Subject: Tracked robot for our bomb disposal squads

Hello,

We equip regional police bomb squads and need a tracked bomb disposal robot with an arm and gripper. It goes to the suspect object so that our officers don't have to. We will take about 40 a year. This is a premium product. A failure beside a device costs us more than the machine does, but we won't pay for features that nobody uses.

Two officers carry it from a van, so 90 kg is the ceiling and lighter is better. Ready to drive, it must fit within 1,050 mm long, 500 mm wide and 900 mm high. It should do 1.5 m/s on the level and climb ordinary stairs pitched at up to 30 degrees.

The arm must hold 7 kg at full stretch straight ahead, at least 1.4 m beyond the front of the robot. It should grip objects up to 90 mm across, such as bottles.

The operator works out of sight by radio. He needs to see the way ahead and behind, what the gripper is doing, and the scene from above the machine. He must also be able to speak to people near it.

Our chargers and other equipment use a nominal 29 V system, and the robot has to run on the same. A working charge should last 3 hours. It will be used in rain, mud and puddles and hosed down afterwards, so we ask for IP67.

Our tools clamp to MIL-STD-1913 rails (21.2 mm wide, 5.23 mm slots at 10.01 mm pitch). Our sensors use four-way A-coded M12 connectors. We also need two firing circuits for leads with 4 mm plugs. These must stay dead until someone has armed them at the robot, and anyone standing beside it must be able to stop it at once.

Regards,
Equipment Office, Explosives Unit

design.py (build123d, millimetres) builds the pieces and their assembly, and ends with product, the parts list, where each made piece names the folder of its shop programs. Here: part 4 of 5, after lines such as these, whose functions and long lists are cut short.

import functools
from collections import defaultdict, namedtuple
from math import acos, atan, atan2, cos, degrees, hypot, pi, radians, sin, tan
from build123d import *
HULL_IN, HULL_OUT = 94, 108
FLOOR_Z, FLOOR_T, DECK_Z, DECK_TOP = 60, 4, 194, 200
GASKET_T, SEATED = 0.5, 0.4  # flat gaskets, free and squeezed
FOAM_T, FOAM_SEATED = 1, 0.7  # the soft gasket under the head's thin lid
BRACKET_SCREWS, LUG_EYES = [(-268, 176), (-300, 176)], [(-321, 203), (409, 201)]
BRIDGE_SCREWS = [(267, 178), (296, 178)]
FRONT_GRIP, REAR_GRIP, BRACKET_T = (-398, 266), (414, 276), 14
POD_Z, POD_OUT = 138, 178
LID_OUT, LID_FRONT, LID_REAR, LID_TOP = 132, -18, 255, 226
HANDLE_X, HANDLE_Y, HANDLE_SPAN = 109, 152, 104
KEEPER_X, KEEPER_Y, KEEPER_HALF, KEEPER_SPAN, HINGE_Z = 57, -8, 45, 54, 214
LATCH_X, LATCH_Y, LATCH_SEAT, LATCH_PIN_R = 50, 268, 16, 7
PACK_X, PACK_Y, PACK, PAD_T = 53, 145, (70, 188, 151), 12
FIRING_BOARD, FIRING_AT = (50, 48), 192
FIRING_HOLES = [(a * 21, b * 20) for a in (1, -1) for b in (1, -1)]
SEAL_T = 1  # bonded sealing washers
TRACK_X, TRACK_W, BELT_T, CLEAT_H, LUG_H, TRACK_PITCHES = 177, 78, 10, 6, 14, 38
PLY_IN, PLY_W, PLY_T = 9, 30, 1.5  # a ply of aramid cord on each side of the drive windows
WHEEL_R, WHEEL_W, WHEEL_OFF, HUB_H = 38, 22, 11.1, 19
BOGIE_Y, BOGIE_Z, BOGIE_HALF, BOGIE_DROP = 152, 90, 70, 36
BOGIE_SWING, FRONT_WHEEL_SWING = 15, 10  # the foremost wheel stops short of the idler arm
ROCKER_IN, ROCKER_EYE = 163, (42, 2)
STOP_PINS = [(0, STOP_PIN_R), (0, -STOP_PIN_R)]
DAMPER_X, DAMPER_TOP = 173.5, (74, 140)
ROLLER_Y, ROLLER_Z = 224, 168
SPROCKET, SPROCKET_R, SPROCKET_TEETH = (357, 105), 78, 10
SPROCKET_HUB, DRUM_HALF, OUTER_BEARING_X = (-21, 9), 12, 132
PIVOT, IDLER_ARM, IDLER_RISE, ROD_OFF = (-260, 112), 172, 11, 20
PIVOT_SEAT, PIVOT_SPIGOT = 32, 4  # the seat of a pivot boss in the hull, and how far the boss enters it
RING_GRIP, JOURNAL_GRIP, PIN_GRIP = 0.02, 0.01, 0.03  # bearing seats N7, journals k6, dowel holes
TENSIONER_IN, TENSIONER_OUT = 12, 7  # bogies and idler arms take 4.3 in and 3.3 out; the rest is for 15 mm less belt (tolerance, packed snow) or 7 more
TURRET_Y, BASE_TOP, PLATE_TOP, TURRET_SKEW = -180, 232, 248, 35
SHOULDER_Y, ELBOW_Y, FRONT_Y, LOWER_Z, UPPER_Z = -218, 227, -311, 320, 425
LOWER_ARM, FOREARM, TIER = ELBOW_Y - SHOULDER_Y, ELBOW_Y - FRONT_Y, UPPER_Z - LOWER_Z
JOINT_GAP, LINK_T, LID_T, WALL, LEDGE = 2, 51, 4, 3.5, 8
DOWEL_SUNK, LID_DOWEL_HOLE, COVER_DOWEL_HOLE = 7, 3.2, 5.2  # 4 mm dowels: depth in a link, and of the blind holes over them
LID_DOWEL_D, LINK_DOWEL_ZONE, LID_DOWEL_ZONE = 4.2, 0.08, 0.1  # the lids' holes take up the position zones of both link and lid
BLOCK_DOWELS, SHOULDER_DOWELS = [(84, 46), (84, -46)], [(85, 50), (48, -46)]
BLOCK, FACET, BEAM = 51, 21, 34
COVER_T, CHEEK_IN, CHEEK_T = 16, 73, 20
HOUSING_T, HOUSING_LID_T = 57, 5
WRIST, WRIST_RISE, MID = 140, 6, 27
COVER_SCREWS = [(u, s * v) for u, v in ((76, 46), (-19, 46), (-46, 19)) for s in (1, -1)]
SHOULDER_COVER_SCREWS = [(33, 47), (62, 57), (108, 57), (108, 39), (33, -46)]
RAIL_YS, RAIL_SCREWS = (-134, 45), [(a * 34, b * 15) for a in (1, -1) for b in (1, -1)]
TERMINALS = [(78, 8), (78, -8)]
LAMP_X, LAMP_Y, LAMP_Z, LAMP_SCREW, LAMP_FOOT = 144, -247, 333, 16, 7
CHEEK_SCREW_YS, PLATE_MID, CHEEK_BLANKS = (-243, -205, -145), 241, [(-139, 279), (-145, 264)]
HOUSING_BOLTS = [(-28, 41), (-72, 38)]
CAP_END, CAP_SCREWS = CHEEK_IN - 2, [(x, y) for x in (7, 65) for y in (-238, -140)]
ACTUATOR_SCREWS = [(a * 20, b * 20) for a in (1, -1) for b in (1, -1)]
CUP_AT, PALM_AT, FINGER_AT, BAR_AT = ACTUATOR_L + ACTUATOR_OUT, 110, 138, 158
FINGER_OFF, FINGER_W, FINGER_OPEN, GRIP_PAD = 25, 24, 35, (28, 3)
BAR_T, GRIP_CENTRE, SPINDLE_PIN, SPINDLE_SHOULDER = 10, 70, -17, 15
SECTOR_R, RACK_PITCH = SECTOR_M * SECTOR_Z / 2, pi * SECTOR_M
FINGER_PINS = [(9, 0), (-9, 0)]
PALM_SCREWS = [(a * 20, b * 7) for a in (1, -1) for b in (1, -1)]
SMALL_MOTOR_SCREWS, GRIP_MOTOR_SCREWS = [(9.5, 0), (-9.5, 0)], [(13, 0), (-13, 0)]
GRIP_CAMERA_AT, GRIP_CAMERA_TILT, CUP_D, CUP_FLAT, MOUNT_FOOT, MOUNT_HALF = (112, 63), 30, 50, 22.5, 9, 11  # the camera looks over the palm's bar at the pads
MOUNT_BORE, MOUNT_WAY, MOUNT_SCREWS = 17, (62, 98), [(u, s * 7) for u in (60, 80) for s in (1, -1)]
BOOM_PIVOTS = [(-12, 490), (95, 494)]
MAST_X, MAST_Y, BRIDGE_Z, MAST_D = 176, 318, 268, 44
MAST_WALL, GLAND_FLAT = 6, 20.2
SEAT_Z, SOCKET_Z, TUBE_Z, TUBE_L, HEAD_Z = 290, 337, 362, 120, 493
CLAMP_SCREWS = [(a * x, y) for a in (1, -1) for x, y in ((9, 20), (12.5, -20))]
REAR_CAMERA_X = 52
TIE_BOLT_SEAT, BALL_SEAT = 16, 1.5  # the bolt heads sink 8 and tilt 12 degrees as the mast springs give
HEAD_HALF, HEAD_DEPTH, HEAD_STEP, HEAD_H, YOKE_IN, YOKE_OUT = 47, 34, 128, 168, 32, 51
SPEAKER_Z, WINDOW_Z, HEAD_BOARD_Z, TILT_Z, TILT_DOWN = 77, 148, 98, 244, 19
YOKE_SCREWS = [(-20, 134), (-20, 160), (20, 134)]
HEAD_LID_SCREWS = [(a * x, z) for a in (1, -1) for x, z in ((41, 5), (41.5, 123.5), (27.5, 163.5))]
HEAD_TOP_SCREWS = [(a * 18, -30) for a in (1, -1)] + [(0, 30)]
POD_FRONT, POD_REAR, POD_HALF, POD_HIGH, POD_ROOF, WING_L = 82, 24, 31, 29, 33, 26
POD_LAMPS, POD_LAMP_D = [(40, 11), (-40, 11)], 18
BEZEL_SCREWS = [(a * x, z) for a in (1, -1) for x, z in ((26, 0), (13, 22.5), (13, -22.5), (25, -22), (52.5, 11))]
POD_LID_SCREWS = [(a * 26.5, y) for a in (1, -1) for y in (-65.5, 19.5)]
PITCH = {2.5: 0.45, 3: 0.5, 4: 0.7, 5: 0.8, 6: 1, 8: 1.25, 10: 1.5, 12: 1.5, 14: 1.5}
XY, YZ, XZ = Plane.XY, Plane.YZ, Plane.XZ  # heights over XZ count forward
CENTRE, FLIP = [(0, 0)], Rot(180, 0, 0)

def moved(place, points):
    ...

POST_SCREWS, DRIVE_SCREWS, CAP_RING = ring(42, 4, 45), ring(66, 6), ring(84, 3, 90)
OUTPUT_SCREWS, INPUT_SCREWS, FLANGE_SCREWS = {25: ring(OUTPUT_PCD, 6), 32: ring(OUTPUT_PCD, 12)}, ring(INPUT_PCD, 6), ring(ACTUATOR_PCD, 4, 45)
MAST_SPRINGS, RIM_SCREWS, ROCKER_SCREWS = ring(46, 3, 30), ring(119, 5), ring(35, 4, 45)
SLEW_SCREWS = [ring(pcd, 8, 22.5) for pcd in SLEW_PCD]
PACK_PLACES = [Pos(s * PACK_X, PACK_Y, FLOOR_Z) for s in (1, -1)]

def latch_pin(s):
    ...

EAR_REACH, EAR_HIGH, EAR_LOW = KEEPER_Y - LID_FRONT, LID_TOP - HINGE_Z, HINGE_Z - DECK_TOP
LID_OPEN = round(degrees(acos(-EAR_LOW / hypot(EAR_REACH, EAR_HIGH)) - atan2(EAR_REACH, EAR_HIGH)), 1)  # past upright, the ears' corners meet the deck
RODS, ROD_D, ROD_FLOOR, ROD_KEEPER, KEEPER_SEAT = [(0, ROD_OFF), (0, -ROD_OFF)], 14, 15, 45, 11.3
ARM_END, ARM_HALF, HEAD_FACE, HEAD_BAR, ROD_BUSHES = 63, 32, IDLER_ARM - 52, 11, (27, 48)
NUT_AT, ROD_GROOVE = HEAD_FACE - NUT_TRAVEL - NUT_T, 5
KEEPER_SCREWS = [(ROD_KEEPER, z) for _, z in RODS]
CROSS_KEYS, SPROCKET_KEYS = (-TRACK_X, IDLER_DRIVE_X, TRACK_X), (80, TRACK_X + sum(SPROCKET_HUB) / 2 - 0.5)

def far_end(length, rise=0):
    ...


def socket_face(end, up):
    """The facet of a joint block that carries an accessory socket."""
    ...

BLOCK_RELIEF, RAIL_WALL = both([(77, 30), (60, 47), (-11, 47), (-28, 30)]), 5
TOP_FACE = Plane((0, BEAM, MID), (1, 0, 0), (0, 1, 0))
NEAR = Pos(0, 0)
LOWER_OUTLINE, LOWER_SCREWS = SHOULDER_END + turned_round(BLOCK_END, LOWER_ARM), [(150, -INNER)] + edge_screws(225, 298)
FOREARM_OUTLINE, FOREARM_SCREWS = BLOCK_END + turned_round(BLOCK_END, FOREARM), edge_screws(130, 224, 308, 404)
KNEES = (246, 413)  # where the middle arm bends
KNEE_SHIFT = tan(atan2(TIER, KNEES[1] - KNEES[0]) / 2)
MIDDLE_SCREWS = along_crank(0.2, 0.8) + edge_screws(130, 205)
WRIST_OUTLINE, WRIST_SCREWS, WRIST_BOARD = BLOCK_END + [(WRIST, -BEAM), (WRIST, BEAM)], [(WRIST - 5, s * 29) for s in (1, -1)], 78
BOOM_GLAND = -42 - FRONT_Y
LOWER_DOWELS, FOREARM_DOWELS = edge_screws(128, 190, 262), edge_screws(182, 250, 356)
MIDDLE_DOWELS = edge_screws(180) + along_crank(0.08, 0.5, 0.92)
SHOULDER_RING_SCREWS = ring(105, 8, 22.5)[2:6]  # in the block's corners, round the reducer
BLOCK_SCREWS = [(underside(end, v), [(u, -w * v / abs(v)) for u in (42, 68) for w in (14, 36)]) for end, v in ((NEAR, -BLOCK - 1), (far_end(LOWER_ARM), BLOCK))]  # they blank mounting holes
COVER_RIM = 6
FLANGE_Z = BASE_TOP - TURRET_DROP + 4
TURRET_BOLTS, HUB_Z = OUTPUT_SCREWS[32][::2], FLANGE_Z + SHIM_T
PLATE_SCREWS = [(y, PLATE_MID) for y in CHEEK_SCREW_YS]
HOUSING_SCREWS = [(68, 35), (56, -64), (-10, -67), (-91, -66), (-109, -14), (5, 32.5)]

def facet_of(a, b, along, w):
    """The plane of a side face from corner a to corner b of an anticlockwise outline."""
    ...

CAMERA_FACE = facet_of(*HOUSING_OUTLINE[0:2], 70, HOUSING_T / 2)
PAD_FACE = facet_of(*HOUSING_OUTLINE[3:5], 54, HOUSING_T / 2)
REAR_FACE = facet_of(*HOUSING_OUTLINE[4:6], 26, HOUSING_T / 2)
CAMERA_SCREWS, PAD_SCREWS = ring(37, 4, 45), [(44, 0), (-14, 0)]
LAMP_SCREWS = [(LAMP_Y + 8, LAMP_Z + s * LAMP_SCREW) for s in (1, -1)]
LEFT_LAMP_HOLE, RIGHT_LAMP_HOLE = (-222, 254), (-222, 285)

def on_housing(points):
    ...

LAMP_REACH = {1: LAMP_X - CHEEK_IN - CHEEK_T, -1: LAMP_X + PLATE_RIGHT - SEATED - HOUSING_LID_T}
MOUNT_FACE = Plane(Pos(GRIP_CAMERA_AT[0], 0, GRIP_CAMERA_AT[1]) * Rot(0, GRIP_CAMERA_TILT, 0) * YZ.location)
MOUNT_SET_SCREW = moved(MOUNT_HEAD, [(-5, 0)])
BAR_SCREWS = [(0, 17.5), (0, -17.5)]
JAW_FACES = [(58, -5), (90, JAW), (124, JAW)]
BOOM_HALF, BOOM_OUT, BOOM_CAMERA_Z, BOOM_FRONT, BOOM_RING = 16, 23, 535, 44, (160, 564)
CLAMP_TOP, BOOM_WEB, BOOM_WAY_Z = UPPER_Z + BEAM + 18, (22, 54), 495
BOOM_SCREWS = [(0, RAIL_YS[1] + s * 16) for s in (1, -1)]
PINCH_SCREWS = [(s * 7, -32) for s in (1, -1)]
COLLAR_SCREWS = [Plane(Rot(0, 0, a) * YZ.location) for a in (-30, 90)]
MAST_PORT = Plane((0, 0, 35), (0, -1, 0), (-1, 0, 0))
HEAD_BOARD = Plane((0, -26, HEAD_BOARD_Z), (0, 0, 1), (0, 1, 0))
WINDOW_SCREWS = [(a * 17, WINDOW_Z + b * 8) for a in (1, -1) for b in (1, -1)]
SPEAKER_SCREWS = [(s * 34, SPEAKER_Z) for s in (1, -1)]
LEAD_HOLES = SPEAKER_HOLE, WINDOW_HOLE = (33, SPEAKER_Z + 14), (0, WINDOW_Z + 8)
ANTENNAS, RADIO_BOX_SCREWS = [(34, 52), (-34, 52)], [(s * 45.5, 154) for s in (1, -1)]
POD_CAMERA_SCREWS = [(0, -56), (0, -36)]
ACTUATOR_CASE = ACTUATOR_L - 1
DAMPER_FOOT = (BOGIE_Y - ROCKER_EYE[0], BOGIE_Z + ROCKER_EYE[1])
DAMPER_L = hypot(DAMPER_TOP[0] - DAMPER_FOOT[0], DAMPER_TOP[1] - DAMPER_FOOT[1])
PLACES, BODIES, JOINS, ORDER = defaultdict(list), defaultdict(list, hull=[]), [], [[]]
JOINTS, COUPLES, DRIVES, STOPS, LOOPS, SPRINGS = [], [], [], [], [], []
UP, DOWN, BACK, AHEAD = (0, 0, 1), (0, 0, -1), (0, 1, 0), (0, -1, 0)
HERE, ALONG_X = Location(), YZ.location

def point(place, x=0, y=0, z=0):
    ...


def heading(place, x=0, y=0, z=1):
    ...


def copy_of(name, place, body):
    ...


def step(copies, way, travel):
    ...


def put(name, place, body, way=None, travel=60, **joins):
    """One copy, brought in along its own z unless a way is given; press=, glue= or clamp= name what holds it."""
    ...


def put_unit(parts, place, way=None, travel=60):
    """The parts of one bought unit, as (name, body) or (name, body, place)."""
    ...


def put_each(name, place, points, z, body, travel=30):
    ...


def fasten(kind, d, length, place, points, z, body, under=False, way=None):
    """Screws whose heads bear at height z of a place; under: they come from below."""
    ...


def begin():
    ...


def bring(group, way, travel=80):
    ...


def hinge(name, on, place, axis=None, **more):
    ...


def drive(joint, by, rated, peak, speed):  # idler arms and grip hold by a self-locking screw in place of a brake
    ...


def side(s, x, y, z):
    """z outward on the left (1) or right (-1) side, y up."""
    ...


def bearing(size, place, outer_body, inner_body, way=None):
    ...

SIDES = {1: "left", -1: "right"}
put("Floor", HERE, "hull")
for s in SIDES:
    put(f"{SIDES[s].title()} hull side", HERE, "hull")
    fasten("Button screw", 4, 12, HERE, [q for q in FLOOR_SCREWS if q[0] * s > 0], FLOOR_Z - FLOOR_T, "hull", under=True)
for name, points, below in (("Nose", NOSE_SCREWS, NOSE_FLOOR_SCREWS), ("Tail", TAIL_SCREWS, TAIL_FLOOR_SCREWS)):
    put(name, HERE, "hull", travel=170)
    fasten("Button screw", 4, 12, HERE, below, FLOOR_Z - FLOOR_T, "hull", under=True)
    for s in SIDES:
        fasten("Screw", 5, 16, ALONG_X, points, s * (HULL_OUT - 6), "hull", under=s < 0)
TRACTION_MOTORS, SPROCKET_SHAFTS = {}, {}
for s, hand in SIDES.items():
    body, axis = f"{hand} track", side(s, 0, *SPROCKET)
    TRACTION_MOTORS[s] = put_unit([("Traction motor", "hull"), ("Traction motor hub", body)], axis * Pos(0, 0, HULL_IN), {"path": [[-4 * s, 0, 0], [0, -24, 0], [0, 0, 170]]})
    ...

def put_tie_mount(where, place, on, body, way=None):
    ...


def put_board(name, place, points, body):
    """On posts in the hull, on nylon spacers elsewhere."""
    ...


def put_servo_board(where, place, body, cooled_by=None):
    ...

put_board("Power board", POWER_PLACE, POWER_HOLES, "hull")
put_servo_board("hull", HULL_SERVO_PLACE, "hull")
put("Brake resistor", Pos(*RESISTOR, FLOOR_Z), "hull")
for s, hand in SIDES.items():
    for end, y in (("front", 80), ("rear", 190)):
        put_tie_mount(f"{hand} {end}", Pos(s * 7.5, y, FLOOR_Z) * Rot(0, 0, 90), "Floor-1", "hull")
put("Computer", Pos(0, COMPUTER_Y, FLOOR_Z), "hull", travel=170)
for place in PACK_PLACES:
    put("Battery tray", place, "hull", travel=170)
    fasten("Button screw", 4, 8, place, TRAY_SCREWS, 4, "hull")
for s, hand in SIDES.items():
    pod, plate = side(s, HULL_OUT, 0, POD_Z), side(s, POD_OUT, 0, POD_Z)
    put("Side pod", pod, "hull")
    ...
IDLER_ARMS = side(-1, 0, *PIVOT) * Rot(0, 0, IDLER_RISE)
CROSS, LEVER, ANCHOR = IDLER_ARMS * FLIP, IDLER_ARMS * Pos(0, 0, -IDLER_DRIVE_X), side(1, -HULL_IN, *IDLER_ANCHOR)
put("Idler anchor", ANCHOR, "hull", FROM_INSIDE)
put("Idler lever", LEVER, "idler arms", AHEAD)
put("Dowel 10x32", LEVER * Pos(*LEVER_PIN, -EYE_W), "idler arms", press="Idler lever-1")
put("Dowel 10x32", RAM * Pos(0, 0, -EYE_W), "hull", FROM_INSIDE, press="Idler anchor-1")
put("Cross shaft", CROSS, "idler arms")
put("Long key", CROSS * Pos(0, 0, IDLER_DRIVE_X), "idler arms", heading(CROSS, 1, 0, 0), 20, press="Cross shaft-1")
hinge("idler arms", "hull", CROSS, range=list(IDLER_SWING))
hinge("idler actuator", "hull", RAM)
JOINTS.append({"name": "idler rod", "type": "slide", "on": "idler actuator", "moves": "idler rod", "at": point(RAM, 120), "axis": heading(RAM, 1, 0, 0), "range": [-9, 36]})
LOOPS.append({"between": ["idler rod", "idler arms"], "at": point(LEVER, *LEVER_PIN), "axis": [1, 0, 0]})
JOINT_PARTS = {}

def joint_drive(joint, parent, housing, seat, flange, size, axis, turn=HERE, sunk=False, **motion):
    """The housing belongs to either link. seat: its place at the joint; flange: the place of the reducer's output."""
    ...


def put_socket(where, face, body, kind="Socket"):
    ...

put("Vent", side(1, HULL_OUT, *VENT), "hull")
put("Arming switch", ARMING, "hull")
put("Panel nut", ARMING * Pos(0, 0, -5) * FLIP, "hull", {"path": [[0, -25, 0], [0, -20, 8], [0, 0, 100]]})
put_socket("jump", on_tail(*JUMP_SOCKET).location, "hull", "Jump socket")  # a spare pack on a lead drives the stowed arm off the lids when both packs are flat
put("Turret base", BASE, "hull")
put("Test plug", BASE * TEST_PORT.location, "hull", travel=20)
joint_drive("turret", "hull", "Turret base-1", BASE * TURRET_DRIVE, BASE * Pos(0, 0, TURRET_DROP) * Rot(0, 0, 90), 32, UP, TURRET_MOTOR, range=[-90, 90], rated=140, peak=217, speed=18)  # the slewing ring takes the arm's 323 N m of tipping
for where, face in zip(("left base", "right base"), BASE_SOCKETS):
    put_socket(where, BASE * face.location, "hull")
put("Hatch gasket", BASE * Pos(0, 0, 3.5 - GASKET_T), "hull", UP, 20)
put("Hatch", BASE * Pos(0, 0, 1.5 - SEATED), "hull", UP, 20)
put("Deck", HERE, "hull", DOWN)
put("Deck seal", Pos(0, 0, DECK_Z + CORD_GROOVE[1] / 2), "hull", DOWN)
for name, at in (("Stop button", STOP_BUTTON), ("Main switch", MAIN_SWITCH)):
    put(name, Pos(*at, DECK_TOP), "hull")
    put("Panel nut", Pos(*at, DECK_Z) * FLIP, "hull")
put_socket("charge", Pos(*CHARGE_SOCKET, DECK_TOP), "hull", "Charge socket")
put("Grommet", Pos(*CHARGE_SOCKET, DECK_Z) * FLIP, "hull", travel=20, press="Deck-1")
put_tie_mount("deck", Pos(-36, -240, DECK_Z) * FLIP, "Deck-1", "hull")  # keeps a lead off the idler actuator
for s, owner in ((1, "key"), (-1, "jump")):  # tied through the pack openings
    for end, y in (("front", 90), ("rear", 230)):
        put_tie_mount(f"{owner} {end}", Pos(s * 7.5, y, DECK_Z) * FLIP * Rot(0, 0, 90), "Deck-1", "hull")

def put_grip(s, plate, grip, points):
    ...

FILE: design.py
def put_tube_clamp(x):
    place = Pos(x, MAST_Y, BRIDGE_Z)
    put("Tube clamp", place, "hull", DOWN, clamp="Bridge tube-1")
    fasten("Screw", 5, 50, place, CLAMP_SCREWS, -16, "hull", under=True)
    fasten("Screw", 5, 16, place * XZ.location, PINCH_SCREWS, 9, "hull")


REAR_CAMERA = Pos(REAR_CAMERA_X, MAST_Y, SEAT_Z)
for s in SIDES:
    put_grip(s, "Grip bracket", FRONT_GRIP, BRACKET_SCREWS)
put_grip(-1, "Bridge plate", REAR_GRIP, BRIDGE_SCREWS)
begin()
put("Rear camera", REAR_CAMERA, "hull")
put_tube_clamp(REAR_CAMERA_X)
put("Bridge tube", side(1, 0, MAST_Y, BRIDGE_Z), "hull", travel=240)
bring("bridge", (1, 0, 0), 30)
put_grip(1, "Bridge plate", REAR_GRIP, BRIDGE_SCREWS)
fasten("Set screw", 5, 10, HERE, [(s * (HULL_OUT + BRACKET_T / 2), MAST_Y) for s in SIDES], BRIDGE_Z + 23, "hull")
put("Tube plug", side(-1, HULL_OUT + BRACKET_T, MAST_Y, BRIDGE_Z), "hull", travel=20, press="Bridge tube-1")

# ---- Running gear
WHEELS = {1: [], -1: []}  # body, inner wheel, and the place of the outer wheel, which goes on after the track


def put_wheel(name, place):
    wheel = put("Wheel", place, name)
    fasten("Flange screw", 6, 12, place, CENTRE, HUB_H, name)  # 3 N m: the axle's shoulder is narrow
    return wheel


def put_wheel_pair(s, name, on, carrier, centre):
    """Twin wheels on a live axle, in two bearings of their carrier."""
    faces = [centre, centre * FLIP]
    begin()
    rings = [bearing(6001, faces[0] * Pos(0, 0, 2), on, name)]
    axle = put("Wheel axle", centre, name, heading(faces[1]))
    bring(f"{name} axle", heading(faces[0]))  # pushed in by the outer ring
    rings.append(bearing(6001, faces[1] * Pos(0, 0, 2), on, name))  # pushed by both rings at once, with the first bearing and the axle backed
    JOINS.extend(join for outer, inner in rings for join in ([outer, carrier, "press"], [inner, axle, "press"]))
    inner, outer = (face * Pos(0, 0, WHEEL_OFF) for face in sorted(faces, key=lambda face: s * heading(face)[0]))
    hinge(name, on, centre, (1, 0, 0))
    WHEELS[s].append((name, put_wheel(name, inner), outer))


def put_roller(s, name, post):
    begin()
    carrier = put("Roller post", post, "hull")
    begin()
    rings = [bearing(6001, post * Pos(0, 0, 5), "hull", name, (-s, 0, 0))]
    axle = put("Roller axle", post, name, (-s, 0, 0), 110)
    bring(f"{name} axle", (-s, 0, 0), 110)
    rings.append(bearing(6001, post * Pos(0, 0, 27), "hull", name, (s, 0, 0)))
    JOINS.extend(join for outer, inner in rings for join in ([outer, carrier, "press"], [inner, axle, "press"]))
    bring(name, (s, 0, 0), 110)
    fasten("Screw", 4, 16, post, POST_SCREWS, 5, "hull")
    inner = put("Wheel", post * Pos(0, 0, 36.1), name, travel=70)
    put("Roller spacer", post * Pos(0, 0, 36.1 + HUB_H), name)
    hinge(name, "hull", post * Pos(0, 0, 20), (1, 0, 0))
    WHEELS[s].append((name, inner, post * Pos(0, 0, TRACK_X - HULL_OUT + WHEEL_OFF)))

def put_bogie(s, e, name):
    post, inward = side(s, HULL_OUT, e * BOGIE_Y, BOGIE_Z), -e * s
    rocker_place = post * Pos(0, 0, ROCKER_IN - HULL_OUT)
    carrier = put("Bogie post", post, "hull", travel=110)
    fasten("Screw", 4, 16, post, POST_SCREWS, 5, "hull")
    pins = put_each("Dowel 5x12", rocker_place, STOP_PINS, -7.5, "hull")
    JOINS.extend([pin, carrier, "press"] for pin in pins)
    begin()
    beam = put(name.replace("bogie", "rocker").capitalize(), rocker_place, name)
    for z, way in ((0, -s), (13, s)):
        put("Bush 14", rocker_place * Pos(0, 0, z), name, (way, 0, 0), press=beam)
    fasten("Button screw", 3, 6, rocker_place, ROCKER_SCREWS, 28, name)
    swing = [-BOGIE_SWING if e > 0 else -FRONT_WHEEL_SWING, BOGIE_SWING]
    hinge(name, "hull", rocker_place * Pos(0, 0, 12), (1, 0, 0), range=swing, holds_by="load")
    STOPS.extend({"joint": name, "at": a, "between": [beam, pins[0]]} for a in swing)
    for where, u in (("inner", inward), ("outer", -inward)):
        put_wheel_pair(s, f"{name} {where} wheels", name, beam, rocker_place * Pos(u * BOGIE_HALF, -BOGIE_DROP, TRACK_X - ROCKER_IN))
    bring(name, (s, 0, 0))
    put("End cap", post * Pos(0, 0, 80.2), "hull")
    fasten("Button screw", 6, 12, post, CENTRE, 83.2, "hull")
    top, foot = (side(s, POD_OUT, e * y, z) for y, z in (DAMPER_TOP, DAMPER_FOOT))
    damper = Plane(point(top, z=DAMPER_X - POD_OUT), foot.position - top.position, (s, 0, 0)).location
    barrel, rod = f"{name} damper", f"{name} damper rod"
    begin()
    put_unit([("Damper barrel", barrel), ("Damper rod", rod)], damper)
    put("Damper stud", top, "hull", (-s, 0, 0), 20)
    put("Damper stud", foot, name, (-s, 0, 0), 20)
    bring(barrel, {"path": [[-0.7 * s, 0, 0], [0, e * 12, 34], [0, 0, 150]]})
    fasten("Button screw", 4, 12, top, CENTRE, 4, "hull")
    fasten("Button screw", 4, 20, foot, CENTRE, ROCKER_IN + 28 - POD_OUT, name)
    hinge(barrel, "hull", damper, (1, 0, 0))
    JOINTS.append({"name": rod, "type": "slide", "on": barrel, "moves": rod, "at": point(damper, 35), "axis": heading(damper, 1, 0, 0), "range": [-7, 10]})
    LOOPS.append({"between": [rod, name], "at": point(damper, DAMPER_L), "axis": [1, 0, 0]})


def put_idler(s, name):
    boss, arm, slide = side(s, HULL_OUT, *PIVOT), IDLER_ARMS * Pos(0, 0, -s * TRACK_X), f"{name} tensioner"
    begin()
    carrier = put("Pivot boss", boss, "hull")
    put("Pivot seal", boss * Pos(0, 0, -PIVOT_SPIGOT), "hull", (-s, 0, 0), press=carrier)
    put("Bush 20", boss * Pos(0, 0, 16.8), "hull", press=carrier)
    bring(f"{name} pivot boss", (s, 0, 0), 120)
    fasten("Screw", 4, 16, boss, POST_SCREWS, 5, "hull")
    put("Long key", CROSS * Pos(0, 0, s * TRACK_X), "idler arms", heading(CROSS, 1, 0, 0), 20, press="Cross shaft-1")
    begin()
    head = put("Idler head", arm * Pos(IDLER_ARM, 0), slide)
    JOINTS.append({"name": slide, "type": "slide", "on": "idler arms", "moves": slide, "at": point(arm, 50), "axis": heading(arm, 1, 0, 0), "range": [-TENSIONER_IN, TENSIONER_OUT]})
    put_wheel_pair(s, f"{name} idler", slide, head, arm * Pos(IDLER_ARM, 0))
    for q in RODS:
        line, back = arm * ALONG_X * Pos(*q), heading(arm, -1, 0, 0)
        begin()
        rod = put("Guide rod", line * Rot(0, 0, -90), slide)
        put("Spring nut", line * Pos(0, 0, NUT_AT), slide)
        bring(rod.lower(), back, 40)  # screwed in flush with high-strength retaining compound, its groove downward
        coil_copy = put("Track spring", line * Pos(0, 0, ARM_END), "idler arms", back, 100)
        SPRINGS.append({"copy": coil_copy, "from": ["idler arms", point(line, z=ARM_END)], "to": [slide, point(line, z=NUT_AT)]})
    begin()
    guide = put("Idler arm", arm, "idler arms")
    JOINS.extend([bush, guide, "press"] for u in ROD_BUSHES for bush in put_each("Rod bush", arm * ALONG_X, RODS, u, "idler arms", 50))
    bring(f"{name} rod guide", back)
    fasten("Button screw", 4, 6, arm * XZ.location, KEEPER_SCREWS, KEEPER_SEAT, "idler arms")
    bring(f"{name} idler arm", (s, 0, 0))
    put("End cap", side(s, TRACK_X + 32, *PIVOT), "idler arms")
    fasten("Button screw", 6, 12, side(s, TRACK_X + 35, *PIVOT), CENTRE, 0, "idler arms")


for s, hand in SIDES.items():
    body, hub = f"{hand} track", side(s, TRACK_X, *SPROCKET)
    put("Key", side(s, SPROCKET_KEYS[1], *SPROCKET), body, (0, s, 0), 20, press=SPROCKET_SHAFTS[s])
    put_idler(s, hand)
    for e, end in ((-1, "front"), (1, "rear")):
        put_bogie(s, e, f"{hand} {end} bogie")
        put_roller(s, f"{hand} {end} roller", side(s, HULL_OUT, e * ROLLER_Y, ROLLER_Z))
    begin()
    sprocket = put("Sprocket", hub, body)
    for face in (hub * Pos(0, 0, DRUM_HALF), hub * FLIP * Pos(0, 0, DRUM_HALF)):
        put("Sprocket rim", face, body)
        fasten("Button screw", 4, 10, face, RIM_SCREWS, 3, body)
    belt = ALONG_X * Pos(0, 0, s * TRACK_X)  # laid round the sprocket, it slides on with it over the inner wheels while the springs are free
    track = put("Track", belt, "hull", {"in_place": "wound"})
    JOINS += [[track, put("Track cord", belt * Pos(0, 0, z), "hull", {"in_place": "wound"}), "overmould"] for z in (PLY_IN, -PLY_IN - PLY_W)]
    bring(f"{hand} sprocket", (s, 0, 0), 90)
    put("End cap", hub * Pos(0, 0, SPROCKET_HUB[1]), body)
    fasten("Button screw", 6, 12, hub, CENTRE, SPROCKET_HUB[1] + 3, body)
    put("Sprocket cap", hub * Pos(0, 0, 4), body)
    fasten("Screw", 5, 16, hub, CAP_RING, 12, body)
    for name, inner, outer in WHEELS[s]:
        put_wheel(name, outer)
        COUPLES.append({"follows": name, "drive": body, "between": [inner, sprocket], "belt": track})

# ---- Mast and camera head
MAST = Pos(MAST_X, MAST_Y)
HEAD, TUBE, TUBE_TOP = MAST * Pos(0, 0, HEAD_Z), MAST * Pos(0, 0, TUBE_Z), MAST * Pos(0, 0, TUBE_Z + TUBE_L)
PAN, POD = HEAD * Pos(0, 0, 6 + ACTUATOR_CASE) * FLIP, HEAD * Pos(0, 0, TILT_Z) * Rot(TILT_DOWN, 0, 0)
begin()
put("Spring seat", MAST * Pos(0, 0, SEAT_Z), "hull")
put_each("Mast spring", MAST, MAST_SPRINGS, SEAT_Z + 20, "hull")
put("Mast socket", MAST * Pos(0, 0, SOCKET_Z), "hull")
step([copy_of("Ball washer", MAST * Pos(*q, SEAT_Z + TIE_BOLT_SEAT - BALL_SEAT), "hull") for q in MAST_SPRINGS], DOWN, 30)
fasten("Screw", 6, 50, MAST, MAST_SPRINGS, SEAT_Z + TIE_BOLT_SEAT - BALL_SEAT, "hull", under=True)
put_tube_clamp(MAST_X)
bring("mast foot", (1, 0, 0), 50)
put("Mast tube", TUBE, "hull")
for face in COLLAR_SCREWS:
    fasten("Button screw", 4, 8, TUBE * face.location, [(0, 12)], 25, "hull")
put("Gland", TUBE * MAST_PORT.location * Pos(0, 0, GLAND_FLAT), "hull", travel=20)
begin()
put("Head", HEAD, "pan")
pan_unit = put_unit([("Hollow actuator", "pan"), ("Hollow actuator output", "hull")], PAN, {"path": [[0, 0, 12], [0, 70, 0]]})
fasten("Screw", 4, 45, PAN, ACTUATOR_SCREWS, 0, "pan", under=True)
PAN_RING = put_unit([("Slip ring stator", "pan"), ("Slip ring rotor", "hull")], PAN, UP, 160)
JOINS += [[part, seat, "glue"] for part, seat in zip(PAN_RING, pan_unit)]
put("Mast cap", TUBE_TOP, "hull", DOWN)
fasten("Screw", 4, 14, TUBE_TOP, FLANGE_SCREWS, 0, "hull", under=True)
put("Mast grommet", TUBE_TOP * FLIP, "hull", press="Mast cap-1")
HEAD_FRONT = HEAD * XZ.location * Pos(0, 0, HEAD_DEPTH)
put("Loudspeaker", HEAD_FRONT * Pos(0, SPEAKER_Z), "pan")
fasten("Screw", 4, 12, HEAD_FRONT, SPEAKER_SCREWS, -8, "pan", under=True)
put("Thermal camera", HEAD_FRONT * Pos(0, WINDOW_Z), "pan")
fasten("Button screw", 3, 10, HEAD_FRONT, WINDOW_SCREWS, 4, "pan")
for q in LEAD_HOLES:
    put("Long grommet", HEAD_FRONT * Pos(*q, -8) * FLIP, "pan", press="Head-1")
put_servo_board("head", HEAD * HEAD_BOARD.location, "pan")
put("Right yoke arm", HEAD, "pan", (-1, 0, 0))
fasten("Screw", 4, 10, HEAD * ALONG_X, YOKE_SCREWS, -YOKE_IN - 6, "pan", under=True)
begin()
put("Tilt pod", POD, "tilt")
put("Zoom camera", POD, "tilt", {"path": [[24 * v for v in heading(POD, 0, 1, 0)], [-60 * v for v in heading(POD)]]})
TILT_AXIS = POD * Pos(27, 0) * ALONG_X * Rot(0, 0, 90)
TILT_MOTOR = put_unit([("Small motor", "tilt"), ("Small motor shaft", "pan", HEAD * Pos(27, 0, TILT_Z) * ALONG_X * Rot(0, 0, 90))], TILT_AXIS, {"path": [[-19, 0, 0], [-50 * v for v in heading(POD)]]})
fasten("Button screw", 3, 6, TILT_AXIS, SMALL_MOTOR_SCREWS, 2, "tilt")
put("Tilt seal", POD * side(1, POD_HALF - 2, 0, 0), "tilt", press="Tilt pod-1")
put("Trunnion", POD * side(-1, POD_HALF, 0, 0), "tilt", press="Tilt pod-1")
put("Trunnion ring", POD * side(-1, POD_HALF + 3.5, 0, 0), "tilt", {"in_place": "opened"})
BEZEL = POD * XZ.location * Pos(0, 0, POD_FRONT)
put("Bezel", BEZEL, "tilt")
fasten("Button screw", 3, 12, BEZEL, BEZEL_SCREWS, 7, "tilt")
put("Pod window", BEZEL * Pos(0, 0, 3), "tilt", glue="Bezel-1")
JOINS += [[lamp, "Bezel-1", "glue"] for lamp in put_each("Pod lamp", BEZEL, POD_LAMPS, 0, "tilt")]
put("Pod gasket", POD * Pos(0, 0, 2 - POD_HIGH - GASKET_T), "tilt", heading(POD, z=-1))
put("Pod lid", POD * Pos(0, 0, -POD_HIGH - SEATED), "tilt", heading(POD, z=-1))
fasten("Button screw", 3, 8, POD, POD_LID_SCREWS + POD_CAMERA_SCREWS, -POD_HIGH - SEATED, "tilt", under=True)
bring("tilt pod", (1, 0, 0), 110)
put("Left yoke arm", HEAD, "pan", (1, 0, 0))
fasten("Screw", 4, 10, HEAD * ALONG_X, YOKE_SCREWS, YOKE_IN + 6, "pan")
fasten("Set screw", 5, 10, HEAD * XZ.location, [(YOKE_IN + 5, TILT_Z)], -12.5, "pan", under=True)
ON_GASKET = HEAD * Pos(0, FOAM_SEATED)
RADIO = ON_GASKET * Pos(0, 0, 156)
put("Head gasket", HEAD * XZ.location * Pos(0, 0, -HEAD_DEPTH - FOAM_T), "pan", BACK)
begin()
put("Radio box", ON_GASKET, "pan")
put("Radio", RADIO, "pan", {"path": [[0, 0, -10], [0, -40, 0]]})
put_each("Radio seal", RADIO, ANTENNAS, 3, "pan")
put_each("Radio nut", RADIO, ANTENNAS, 3 + SEAL_T, "pan")
HEAD_BACK = ON_GASKET * XZ.location * Pos(0, 0, -HEAD_DEPTH - 3)
put("Head lid", HEAD_BACK, "pan")
fasten("Button screw", 3, 8, HEAD_BACK, RADIO_BOX_SCREWS, 3, "pan")
bring("head lid", BACK, 40)
for high, path in ((False, None), (True, {"path": [[0, 10, 0], [0, 0, 40]]})):
    fasten("Button screw", 3, 8, ON_GASKET * XZ.location, [q for q in HEAD_LID_SCREWS if (q[1] > HEAD_STEP) == high], -HEAD_DEPTH - 3, "pan", under=True, way=path)
put_each("Antenna", RADIO, ANTENNAS, 5 + SEAL_T, "pan")
put("Head top gasket", HEAD * Pos(0, 0, HEAD_H), "pan", AHEAD, 80)
put("Head top", HEAD * Pos(0, 0, HEAD_H + SEATED), "pan", AHEAD, 80)
fasten("Button screw", 3, 6, HEAD, HEAD_TOP_SCREWS, HEAD_H + SEATED + 2, "pan")
bring("head", UP, 30)
for face in COLLAR_SCREWS:
    fasten("Button screw", 4, 8, TUBE_TOP * face.location, [(0, -6)], 26, "hull")
hinge("pan", "hull", HEAD * Pos(0, 0, 20), range=[-180, 180])
hinge("tilt", "pan", POD, (-1, 0, 0), range=[-20, 120])  # between the head's top and the antennas
drive("pan", pan_unit[::-1], 8, 18, 60)
drive("tilt", TILT_MOTOR[::-1], 0.9, 1.4, 60)

# ---- Packs and lids, once the cables of mast and rear camera are plugged through the deck's openings
ARM_AWAY = {"forearm": 30, "elbow": 135, "shoulder": 125}
for (s, hand), place in zip(SIDES.items(), PACK_PLACES):
    body, keeper, catch = f"{hand} lid", Pos(s * KEEPER_X, KEEPER_Y, DECK_TOP), Pos(s * LATCH_X, LATCH_Y, DECK_TOP)
    put("Battery", place * Pos(0, 0, 3), "hull", travel=190)
    begin()
    lid = put(f"{hand.title()} battery lid", HERE, body)
    put("Handle", Pos(s * HANDLE_X, HANDLE_Y, LID_TOP), body)
    fasten("Screw", 5, 12, Pos(s * HANDLE_X, HANDLE_Y), [(0, e * HANDLE_SPAN / 2) for e in (1, -1)], LID_TOP - 4, body, under=True)
    put("Lid seal", Pos(s * 66.5, 132.5, DECK_TOP - 1), body, DOWN, glue=lid)
    put("Pack pad", Pos(s * PACK_X, PACK_Y, LID_TOP - 4 - PAD_T), body, DOWN, glue=lid)
    block = put("Lid keeper", keeper, "hull", AHEAD)
    for name, e in (("Dowel 6x36", s), ("Dowel 6x20", -s)):
        put(name, keeper * side(e, KEEPER_HALF - 10, 0, EAR_LOW), "hull", press=block)
    bring(body, UP)
    fasten("Screw", 5, 16, keeper, [(e * KEEPER_SPAN / 2, 0) for e in (1, -1)], 10, "hull")
    pin = put("Dowel 3x8", Pos(*latch_pin(s), DECK_TOP - 4), "hull", press="Deck-1")
    latch = put("Lid latch", catch, f"{hand} latch")
    washer = put("Wave washer", catch * Pos(0, 0, LATCH_SEAT - 0.8), "hull")
    put("Latch screw", catch, "hull")
    hinge(f"{hand} latch", "hull", catch * Pos(0, 0, 8), (0, 0, -s), range=[0, 90], holds_by=[washer, latch])
    hinge(body, "hull", keeper * Pos(0, 0, EAR_LOW), (1, 0, 0), range=[0, LID_OPEN], after={**ARM_AWAY, f"{hand} latch": 90}, holds_by="hand")
    STOPS += [{"joint": f"{hand} latch", "at": a, "between": [latch, pin]} for a in (0, 90)] + [{"joint": body, "at": a, "between": [lid, "Deck-1"]} for a in (0, LID_OPEN)]

# ---- Turret
LOWER, FORE = side(1, JOINT_GAP / 2, SHOULDER_Y, LOWER_Z), side(1, JOINT_GAP / 2, FRONT_Y, UPPER_Z)
HOUSING, MIDDLE = side(-1, JOINT_GAP / 2, SHOULDER_Y, LOWER_Z), side(-1, JOINT_GAP / 2, ELBOW_Y, LOWER_Z)
HAND = side(-1, JOINT_GAP / 2, ELBOW_Y, UPPER_Z) * Rot(0, 0, WRIST_RISE)
LOWER_FAR, MIDDLE_FAR, FORE_FAR = LOWER * far_end(LOWER_ARM), MIDDLE * far_end(FOREARM, TIER), FORE * far_end(FOREARM)
ACROSS_GAP = Pos(0, 0, -JOINT_GAP) * FLIP

put("Turret shim", Pos(0, TURRET_Y, FLANGE_Z), "turret")
put("Turret plate", HERE, "turret")
fasten("Bolt", 5, 20, Pos(0, TURRET_Y), SLEW_SCREWS[0], PLATE_MID, "turret")
fasten("Bolt", 6, 35, Pos(0, TURRET_Y), TURRET_BOLTS, PLATE_MID, "turret")
put("Shoulder housing", HOUSING, "turret", UP)
fasten("Screw", 8, 20, HOUSING * XZ.location, HOUSING_BOLTS, 62, "turret", under=True)
put_tie_mount("housing", HOUSING * Pos(-40, -34, LEDGE) * Rot(0, 0, 90), "Shoulder housing-1", "turret")
put("Chevron plate", HOUSING * PAD_FACE.location, "turret")
fasten("Button screw", 3, 8, HOUSING * PAD_FACE.location, PAD_SCREWS, 3, "turret")
FRONT_CAMERA = HOUSING * CAMERA_FACE.location * Pos(0, 0, 6 + SEATED)
put("Camera collar", HOUSING * CAMERA_FACE.location, "turret")
put("Camera gasket", FRONT_CAMERA * Pos(0, 0, -SEATED), "turret")
put("Front camera", FRONT_CAMERA, "turret")
fasten("Button screw", 3, 14, FRONT_CAMERA, CAMERA_SCREWS, 3, "turret")
put_socket("housing", HOUSING * REAR_FACE.location, "turret")
begin()
put("Turret cap", Pos(0, 0, PLATE_TOP), "turret")
put("Grommet", side(1, CAP_END, *LEFT_LAMP_HOLE), "turret", travel=20, press="Turret cap-1")
bring("turret cap", UP, 130)
fasten("Screw", 3, 10, HERE, CAP_SCREWS, PLATE_TOP + 5, "turret")

# ---- Links, from the shoulder out
begin()
put("Lower arm", LOWER, "shoulder")
for face, points in BLOCK_SCREWS:
    fasten("Button screw", 3, 5, LOWER * face.location, points, 0, "shoulder")
joint_drive("shoulder", "turret", "Lower arm-1", LOWER, HOUSING * ACROSS_GAP, 32, (1, 0, 0), range=[0, 175], rated=330, peak=420, speed=15)  # 6.2 A rated; the peak is the driver's 8 A
joint_drive("elbow", "shoulder", "Lower arm-1", LOWER_FAR, MIDDLE * ACROSS_GAP, 32, (-1, 0, 0), sunk=True, range=[0, 210], rated=260, peak=330, speed=18)
put_servo_board("lower arm", LOWER * Pos(LOWER_ARM / 2, 0, LEDGE), "shoulder", cooled_by="Lower arm-1")
bring("lower arm", (1, 0, 0), 20)
fasten("Bolt", 6, 16, HOUSING, OUTPUT_SCREWS[32], LEDGE, "turret")
put("Middle arm", MIDDLE, "elbow", travel=20)
fasten("Bolt", 6, 16, MIDDLE, OUTPUT_SCREWS[32], LEDGE, "elbow")
for u in (8, 44):
    for lying in (HERE, Pos(0, 0, 1) * FLIP):
        put("Chevron pad", MIDDLE * TOP_FACE.location * Pos(u, 0, BLOCK - BEAM) * lying, "elbow", UP, 20, glue="Middle arm-1")
put_tie_mount("near", MIDDLE * Pos(80, 0, 3), "Middle arm-1", "elbow")
put_tie_mount("middle", MIDDLE * Pos(KNEES[0] - 10, 0, 3), "Middle arm-1", "elbow")
put_tie_mount("crank", MIDDLE * Pos(sum(KNEES) / 2, TIER / 2, 3) * Rot(0, 0, degrees(2 * atan(KNEE_SHIFT))), "Middle arm-1", "elbow")
put_tie_mount("far", MIDDLE_FAR * Pos(80, 0, 3), "Middle arm-1", "elbow")
begin()
put("Forearm", FORE, "forearm")
joint_drive("forearm", "elbow", "Forearm-1", FORE, MIDDLE_FAR * ACROSS_GAP, 25, (1, 0, 0), range=[0, 210], rated=140, peak=217, speed=23)
joint_drive("wrist", "forearm", "Forearm-1", FORE_FAR, HAND * ACROSS_GAP, 25, (-1, 0, 0), range=[0, 270], rated=140, peak=217, speed=23)
put_board("Firing board", FORE * Pos(FIRING_AT, 0, LEDGE), FIRING_HOLES, "forearm")
put_servo_board("forearm", FORE * Pos(FOREARM / 2, 0, LEDGE), "forearm", cooled_by="Forearm-1")
put_tie_mount("boom", FORE * TOP_FACE.location * Pos(330, 0, -RAIL_WALL) * FLIP, "Forearm-1", "forearm", heading(FORE))
bring("forearm", (1, 0, 0), 20)
fasten("Bolt", 6, 16, MIDDLE_FAR, OUTPUT_SCREWS[25], LEDGE, "elbow")

ROLL = HAND * Pos(WRIST, 0, MID)
ROLL_AXIS, PALM = ROLL * ALONG_X, ROLL * Pos(FINGER_AT, 0)
begin()
put("Wrist", HAND, "wrist")
put_servo_board("wrist", HAND * Pos(WRIST_BOARD, 0, LEDGE), "wrist")
roll_unit = put_unit([("Hollow actuator", "wrist"), ("Hollow actuator output", "roll")], ROLL_AXIS)
fasten("Screw", 4, 45, ROLL_AXIS, ACTUATOR_SCREWS, ACTUATOR_CASE, "wrist")
ROLL_RING = put_unit([("Slip ring stator", "wrist"), ("Slip ring rotor", "roll")], ROLL_AXIS, {"path": [[-45 * v for v in heading(ROLL_AXIS)], [-40, 0, 0]]})
JOINS += [[part, seat, "glue"] for part, seat in zip(ROLL_RING, roll_unit)]
put("Palm cup", ROLL_AXIS * Pos(0, 0, CUP_AT), "roll")
fasten("Screw", 4, 12, ROLL_AXIS, FLANGE_SCREWS, CUP_AT + 5, "roll")
GRIP_CAMERA = ROLL * MOUNT_FACE.location
put("Camera mount", ROLL, "roll", travel=30)
fasten("Button screw", 3, 14, ROLL, MOUNT_SCREWS, CUP_FLAT + MOUNT_FOOT, "roll")
put("Grip camera", GRIP_CAMERA, "roll", travel=30)
fasten("Set screw", 5, 6, ROLL * XZ.location, MOUNT_SET_SCREW, 11.97, "roll")
begin()
put("Palm", PALM, "roll")
SPINDLE = ROLL_AXIS * Rot(0, 0, -90)
GRIP_MOTOR = put_unit([("Grip motor", "roll"), ("Grip motor shaft", "spindle", SPINDLE * Pos(0, 0, PALM_AT))], ROLL_AXIS * Pos(0, 0, PALM_AT), heading(ROLL_AXIS, z=-1))
fasten("Screw", 3, 8, ROLL_AXIS, GRIP_MOTOR_SCREWS, PALM_AT + 4, "roll")
bring("palm", heading(ROLL_AXIS), 50)
fasten("Screw", 4, 12, ROLL_AXIS, PALM_SCREWS, PALM_AT + 4, "roll")
put("Thrust washer", ROLL_AXIS * Pos(0, 0, PALM_AT + 8), "roll")
put("Grip spindle", SPINDLE * Pos(0, 0, FINGER_AT), "spindle")
put("Dowel 3x12", SPINDLE * Pos(0, 0, FINGER_AT) * XZ.location * Pos(0, SPINDLE_PIN, -6), "spindle", press="Grip spindle-1")
put("Rack nut", SPINDLE * Pos(0, 0, FINGER_AT), "rack")
put("Thrust bearing", ROLL_AXIS * Pos(0, 0, FINGER_AT + SPINDLE_SHOULDER), "roll")
put("Palm bar", ROLL_AXIS * Pos(0, 0, BAR_AT), "roll")
fasten("Screw", 4, 12, ROLL_AXIS, BAR_SCREWS, BAR_AT + 5, "roll")
for body, pivot in (("grip", PALM * Pos(0, FINGER_OFF)), ("lower finger", PALM * FLIP * Pos(0, FINGER_OFF))):
    begin()
    finger = put("Finger", pivot, body)
    begin()
    sector = put("Finger sector", pivot, body)
    put("Finger bush", pivot * Pos(0, 0, -6), body, press=sector)
    bring(f"{body} sector", heading(pivot, -1, 0, 0))
    for a, b in zip(JAW_FACES, JAW_FACES[1:]):
        put("Finger pad", pivot * facet_of(a, b, 4.5, 0).location, body, glue=finger)
    JOINS += [[pin, finger, "press"] for pin in put_each("Dowel 4x24", pivot, FINGER_PINS, -FINGER_W / 2, body)]
    bring(f"{body} finger", heading(pivot, 0, 1, 0), 50)
    put("Dowel 8x45", pivot * Pos(0, 0, -22.5), "roll", press="Palm-1")
bring("wrist", (-1, 0, 0), 20)
fasten("Bolt", 6, 16, HAND, OUTPUT_SCREWS[25], LEDGE, "wrist")
hinge("roll", "wrist", ROLL_AXIS * Pos(0, 0, 20), range=[-180, 180])
hinge("grip", "roll", PALM * Pos(0, FINGER_OFF), range=[0, FINGER_OPEN])
hinge("spindle", "roll", SPINDLE * Pos(0, 0, FINGER_AT))
JOINTS.append({"name": "rack", "type": "slide", "on": "roll", "moves": "rack", "at": point(PALM, -5), "axis": heading(SPINDLE), "range": [0, round(radians(FINGER_OPEN) * SECTOR_R, 1)]})
hinge("lower finger", "roll", PALM * FLIP * Pos(0, FINGER_OFF), range=[0, FINGER_OPEN])

COUPLES += [{"follows": "rack", "drive": "grip", "ratio": radians(SECTOR_R), "between": ["Rack nut-1", "Finger sector-1"]},
            {"follows": "lower finger", "drive": "rack", "ratio": 1 / radians(SECTOR_R), "between": ["Finger sector-2", "Rack nut-1"]},
            {"follows": "spindle", "drive": "rack", "ratio": -360 / PITCH[12], "between": ["Grip spindle-1", "Rack nut-1"]}]
drive("roll", roll_unit, 8, 18, 60)
drive("grip", GRIP_MOTOR, 30, 44, 7)

for where, link, end, up, body in (("elbow", MIDDLE, NEAR, 1, "elbow"), ("middle", MIDDLE, far_end(FOREARM, TIER), -1, "elbow"), ("front", FORE, NEAR, 1, "forearm"),
                                   ("rear", FORE, far_end(FOREARM), -1, "forearm"), ("wrist", HAND, NEAR, 1, "wrist")):
    put_socket(where, link * socket_face(end, up).location, body)


# ---- Rails, boom, lids and covers
def put_rail(place, body, length=10):
    rail = put("Rail", place, body, travel=20)
    fasten("Button screw", 4, length, place, RAIL_SCREWS, 3, body)
    return rail


top_rails = [FORE * TOP_FACE.location * Pos(y - FRONT_Y, 0) for y in RAIL_YS]
boom_rail = [put_rail(place, "forearm", 8) for place in top_rails][1]
BOOM = Pos(JOINT_GAP / 2 + MID, 0, 0)
put("Grommet", FORE * TOP_FACE.location * Pos(BOOM_GLAND, 0), "forearm", travel=20, press="Forearm-1")
put("Rail clamp", top_rails[1], "forearm", {"path": [[0, -75, 0], [0, 0, 30]]}, clamp=boom_rail)
put("Boom foot", BOOM, "forearm")
fasten("Button screw", 4, 10, BOOM, BOOM_SCREWS, CLAMP_TOP + 6, "forearm")
BOOM_CAMERA = BOOM * Pos(0, BOOM_FRONT, BOOM_CAMERA_Z) * XZ.location


def boom_pivot(joint, on, at, boss, axis, **motion):
    """Set by hand: two screws draw the link's fork onto friction washers."""
    washers = []
    for s in SIDES:
        washers.append(put("Friction washer", BOOM * side(s, BOOM_HALF, *at), boss, AHEAD if boss == on else BACK, 30))
        fasten("Flange screw", 6, 16, BOOM * ALONG_X, [at], s * BOOM_OUT, boss, under=s < 0)
    hinge(joint, on, BOOM * Pos(0, *at), axis, holds_by=[washers[0], "Boom link-1"], **motion)


put("Boom link", BOOM, "boom")
boom_pivot("boom", "forearm", BOOM_PIVOTS[0], "forearm", (1, 0, 0), range=[0, 124])
begin()
put("Boom head", BOOM, "boom head")
put("Boom camera", BOOM_CAMERA, "boom head")
fasten("Set screw", 5, 6, BOOM, [(0, BOOM_FRONT + 10)], BOOM_CAMERA_Z - 17.95, "boom head", under=True)
bring("boom", UP)
boom_pivot("boom head", "boom", BOOM_PIVOTS[1], "boom head", (-1, 0, 0), range=[0, 190], after={"boom": 90})

FACE = LINK_T + LID_T
TOLERANCES = {"together": [["Finger", "Finger sector"]]}  # the reamer goes through finger and sector before their pins do
LID_RAILS = {"Lower arm": [RAIL_YS[1] - SHOULDER_Y], "Forearm": [y - FRONT_Y for y in RAIL_YS]}
JOINS += [[pin, "Lower arm-1", "press"] for pin in put_each("Dowel 4x16", LOWER, SHOULDER_DOWELS, LINK_T - DOWEL_SUNK, "shoulder")]
for name, link, points, dowels, ends, body in (("Wrist", HAND, WRIST_SCREWS, [], [HAND], "wrist"), ("Middle arm", MIDDLE, MIDDLE_SCREWS, MIDDLE_DOWELS, [MIDDLE, MIDDLE_FAR], "elbow"),
                                               ("Forearm", FORE, FOREARM_SCREWS, FOREARM_DOWELS, [FORE, FORE_FAR], "forearm"), ("Lower arm", LOWER, LOWER_SCREWS, LOWER_DOWELS, [LOWER_FAR], "shoulder")):
    under_lid = link * Pos(0, 0, LINK_T)
    in_blocks = [q for end in ends for q in moved(link.inverse() * end, BLOCK_DOWELS)]
    JOINS += [[pin, f"{name}-1", "press"] for pin in put_each("Dowel 4x10", link, dowels + in_blocks, LINK_T - DOWEL_SUNK, body)]
    pattern = sorted(dowels + in_blocks + (SHOULDER_DOWELS if name == "Lower arm" else []))
    link_holes = [point(HERE, u + (4 - PIN_GRIP) / 2, v, LINK_T - DOWEL_SUNK / 2) for u, v in pattern]
    lid_holes = [point(HERE, u + LID_DOWEL_D / 2, v, LID_DOWEL_HOLE / 2) for u, v in pattern]
    TOLERANCES[name] = {"features": [{"at": q, "position": LINK_DOWEL_ZONE} for q in link_holes]}
    TOLERANCES[f"{name} lid"] = {"datums": [[0, BLOCK - 3, 0], lid_holes[len(pattern) // 2], lid_holes[0]],  # its underside, a middle dowel hole and the first
                                 "features": [{"at": q, "position": LID_DOWEL_ZONE} for q in lid_holes]}
    if name in LID_RAILS:
        begin()
    lid = put(f"{name} lid", under_lid, body, travel=20)
    if name in LID_RAILS:
        JOINS += [[nut, lid, "press"] for u in LID_RAILS[name] for nut in put_each("Clinch nut", under_lid * Pos(u, 0) * FLIP, RAIL_SCREWS, 0, body)]
        bring(f"{name.lower()} lid", heading(link), 20)
    fasten("Button screw", 3, 10, link, points, FACE, body)
    for end in ends:
        put("Cover gasket", end * Pos(0, 0, FACE), body, travel=20)
        put("Joint cover", end * Pos(0, 0, FACE + SEATED), body, travel=20)
        fasten("Button screw", 4, 16, end, COVER_SCREWS, FACE + SEATED + COVER_RIM, body, way={"path": [[40, 0, 0], [0, 0, 300]]} if end is LOWER_FAR else None)
put("Shoulder cover", LOWER * Pos(0, 0, FACE), "shoulder", travel=20)
fasten("Button screw", 4, 16, LOWER, SHOULDER_COVER_SCREWS, FACE + COVER_RIM, "shoulder")
fasten("Button screw", 3, 16, LOWER, SHOULDER_RING_SCREWS, FACE + COVER_RIM, "shoulder")
put_rail(LOWER * Pos(RAIL_YS[1] - SHOULDER_Y, 0, FACE), "shoulder")
for y in RAIL_YS:
    put_rail(FORE * Pos(y - FRONT_Y, 0, FACE), "forearm")
TERMINAL_POSTS = [(put_unit([(name, "forearm"), ("Terminal bush", "forearm")], end * Pos(*q, FACE), travel=20)[0], end * Pos(*q, FACE))
                for end, names in ((FORE, ("Terminal", "Terminal")), (FORE_FAR, ("Red terminal", "Terminal"))) for name, q in zip(names, TERMINALS)]

begin()
put("Cheek", ALONG_X * Pos(0, 0, CHEEK_IN), "turret")
put("Bush 14", side(1, CHEEK_IN + 0.5, SHOULDER_Y, LOWER_Z), "turret", (-1, 0, 0), press="Cheek-1")
bring("cheek", (1, 0, 0), 30)
fasten("Screw", 5, 16, ALONG_X, PLATE_SCREWS, CHEEK_IN + 8, "turret")
fasten("Button screw", 4, 6, ALONG_X, CHEEK_BLANKS, CHEEK_IN + CHEEK_T, "turret")
put("Housing gasket", HOUSING * Pos(0, 0, HOUSING_T), "turret", travel=30)
put("Housing lid", HOUSING * Pos(0, 0, HOUSING_T + SEATED), "turret", travel=30)
fasten("Button screw", 3, 10, HOUSING, HOUSING_SCREWS, HOUSING_T + SEATED + HOUSING_LID_T, "turret")
fasten("Button screw", 5, 12, HOUSING, on_housing(PLATE_SCREWS), HOUSING_T + SEATED + HOUSING_LID_T, "turret")
for s, wall, hole in ((1, "Cheek-1", LEFT_LAMP_HOLE), (-1, "Housing lid-1", RIGHT_LAMP_HOLE)):
    root = LAMP_X - LAMP_REACH[s]
    put("Grommet", side(s, root, *hole), "turret", travel=20, press=wall)
    put(f"{SIDES[s].title()} lamp arm", Plane((s * root, LAMP_Y + 8, LAMP_Z), (s, 0, 0), BACK).location, "turret", (s, 0, 0))
    fasten("Button screw", 5, 12, ALONG_X, LAMP_SCREWS, s * (root + LAMP_FOOT), "turret", under=s < 0)
    put_unit([("Floodlight", "turret"), ("Floodlight lens", "turret")], Pos(s * LAMP_X, LAMP_Y, LAMP_Z), AHEAD)
    fasten("Button screw", 6, 25, XZ.location, [(s * LAMP_X, LAMP_Z)], -LAMP_Y - 16, "turret", under=True)

# ---- Sealing. Covers that come off in service have gaskets, and every screw goes in with thread-locking sealant.
SEALANT = {**{f"{hand.title()} hull side-1": ["Floor-1", "Nose-1", "Tail-1", f"Side pod-{k}", f"Pivot boss-{k}", f"Bearing housing-{k}"] for k, hand in enumerate(SIDES.values(), 1)},
           "Floor-1": ["Nose-1", "Tail-1"], "Deck-1": ["Turret base-1"], "Left battery lid-1": ["Handle-1"], "Right battery lid-1": ["Handle-2"],
           "Turret plate-1": ["Slewing ring inner-1", "Shoulder housing-1", "Turret cap-1"], "Shoulder housing-1": ["Turret cap-1", "Chevron plate-1", "Camera collar-1"],
           "Lower arm-1": ["Lower arm lid-1"], "Lower arm lid-1": ["Shoulder cover-1"], "Middle arm-1": ["Middle arm lid-1"], "Forearm-1": ["Forearm lid-1"],
           "Wrist-1": [roll_unit[0], "Wrist lid-1"], "Palm cup-1": [roll_unit[1], "Palm-1", "Camera mount-1"], "Mast tube-1": ["Mast socket-1", "Mast cap-1"],
           "Head-1": [pan_unit[0], "Right yoke arm-1", "Loudspeaker-1", "Thermal camera-1"], "Head lid-1": ["Radio box-1"], "Tilt pod-1": ["Bezel-1", TILT_MOTOR[0]],
           "Palm-1": [GRIP_MOTOR[0]], "Mast cap-1": [pan_unit[1]],
           **{JOINT_PARTS[joint]["output"]: [link] for joint, link in (("shoulder", "Shoulder housing-1"), ("elbow", "Middle arm-1"), ("forearm", "Middle arm-1"), ("wrist", "Wrist-1"))}}
JOINS += [[other, piece, "glue"] for piece, others in SEALANT.items() for other in others]


# ======================================================================== Wiring
BUS_PINS = ["VM", "VM", "VM", "+12V", "CANH", "DATA_P", "ARMED", "GND", "GND", "GND", "RUN", "CANL", "DATA_N", "GND"]
HEAD_BUS_PINS = ["VM_HEAD", "+12V_HEAD", "CANH", "HEAD_P", "RUN", "GND", "GND", "CANL", "HEAD_N", None]
COMPUTER_PINS = ["+12V_AUX", "CANH", "DATA_P", "HEAD_P", "RUN", None, "GND", "CANL", "DATA_N", "HEAD_N", None, "ARM"]
TRACTION_PINS, FIRING_PINS = ["CANH", "CANL", "GND", "RUN"], ["ARMED", "GND", "CANH", "CANL"]
POST_PINS = {hand: [f"POST1_{hand}", f"POST2_{hand}"] for hand in "AB"}
MOTOR_PINS = ["U_", "V_", "W_", "VBRAKE_", "BRAKE_", "+3V3", "GND", "HALLU_", "HALLV_", "HALLW_", "CLOCK_", "ANGLE_"]
ENCODER_PINS = ["+3V3", "GND", "CLOCK_", "ANGLE_", None]
ACCESSORY_PINS, SWITCHED_PINS = ["PORT_", "GND", "DATA_P", "DATA_N"], ["FEED_", "OUT_"]
ON_PLUG = {1: BUS_PINS, 3: MOTOR_PINS, 5: ENCODER_PINS, 7: ACCESSORY_PINS, 9: ACCESSORY_PINS, 11: SWITCHED_PINS}


def plug_nets(plug):
    """A servo board's odd plugs belong to its axis A, the even ones to B; each data pair has its own port of the board's switch."""
    return [net and (net + "BA"[plug % 2] if net.endswith("_") else net.replace("DATA", f"DATA{plug}")) for net in ON_PLUG[plug - 1 | 1]]


# Rails, from two 29 V packs, each behind a 35 A fuse and an ideal diode; the main switch turns on the packs' own outlets:
#   a spare pack or a 24 to 33 V supply on the jump socket feeds them as well (8 A, through a diode)
#   VDRIVE, through the DC relay that RUN holds in: TRACK_L and TRACK_R (30 A each), VM (arm and floodlights, 15 A), VM_HEAD (2 A);
#   above 35 V a chopper turns what the motors give back into the brake resistor (VDUMP, 25 A; 20 A rms down 35 degrees at 1.6 m/s)
#   +12V (5 A): three arm cameras (0.33 A), eight sockets (0.5 A each).  +12V_AUX (3 A): computer, rear camera, stop loop.  +12V_HEAD (2 A)
#   On each servo board, for each axis: VBRAKE (0.5 A) and FEED (1.5 A) from VM, PORT (1.1 A, resetting) from +12V
# Stop: RUN (12 V, 1 A) comes through the stop button and the resistor's thermal cut-out. Without it the relay opens, and each traction
# controller and servo board blocks its bridges and cuts its brake coils by hardware, whatever the motors feed back; the computer reads it.
# Firing: ARMED comes from RUN through the key switch and a relay that the computer closes. It alone feeds the firing board, whose own
# controller lifts the short from a pair of terminals and empties a capacitor into it.
# Each traction motor, with its Hall sensors and brake, hangs on its own controller. The servo boards lie in a chain (J1, J2) on CAN, and
# each has a six-port 100BASE-T1 switch: every data pair is twisted and joins two ports only. Each board takes two motors with Hall
# sensors and brake (J3, J4), and an absolute encoder for each (J5, J6, or in the motor's plug where the unit has its own):
#   hull: turret, idler arms.  lower arm: shoulder, elbow.  forearm: forearm, wrist.  wrist: grip, roll.  head: pan, tilt
# Cameras, sockets, loudspeaker and radio are on J7 to J10, lamps on the switched outputs J11 and J12, the firing board on the forearm's J13.
def ptfe(gauge, colours, amps):
    return [(f"AWG{gauge} PTFE {colour}", amps) for colour in colours.split()]


def bus_wires(gauge, amps):
    """Gauge and amps are those of the 12 V pair."""
    return (ptfe(20, "red red red", 4) + ptfe(gauge, "orange", amps) + ptfe(26, "yellow white", 0.05) + ptfe(28, "grey", 0.2)
            + ptfe(20, "black black black", 4) + ptfe(28, "violet", 0.01) + ptfe(26, "green blue", 0.05) + ptfe(gauge, "brown", amps))


BUS_WIRES, FEED_WIRES = bus_wires(22, 3.2), bus_wires(20, 4.8)
HEAD_WIRES = ptfe(26, "red orange", 1.3) + ptfe(26, "yellow white violet", 0.05) + ptfe(26, "black brown", 1.3) + ptfe(26, "green blue", 0.05)
SENSE_WIRES, ANGLE_WIRES = ptfe(28, "orange violet red black yellow green blue", 0.2), ptfe(28, "grey white", 0.01)
MOTOR_WIRES, SMALL_MOTOR_WIRES = ptfe(20, "brown grey white", 6.2) + SENSE_WIRES, ptfe(26, "brown grey white", 1) + SENSE_WIRES + ANGLE_WIRES
SIGNAL_WIRES, LAMP_WIRES, SPOT_WIRES = ptfe(28, "red black white blue", 0.5), ptfe(24, "red black", 0.8), ptfe(26, "red black", 0.1)
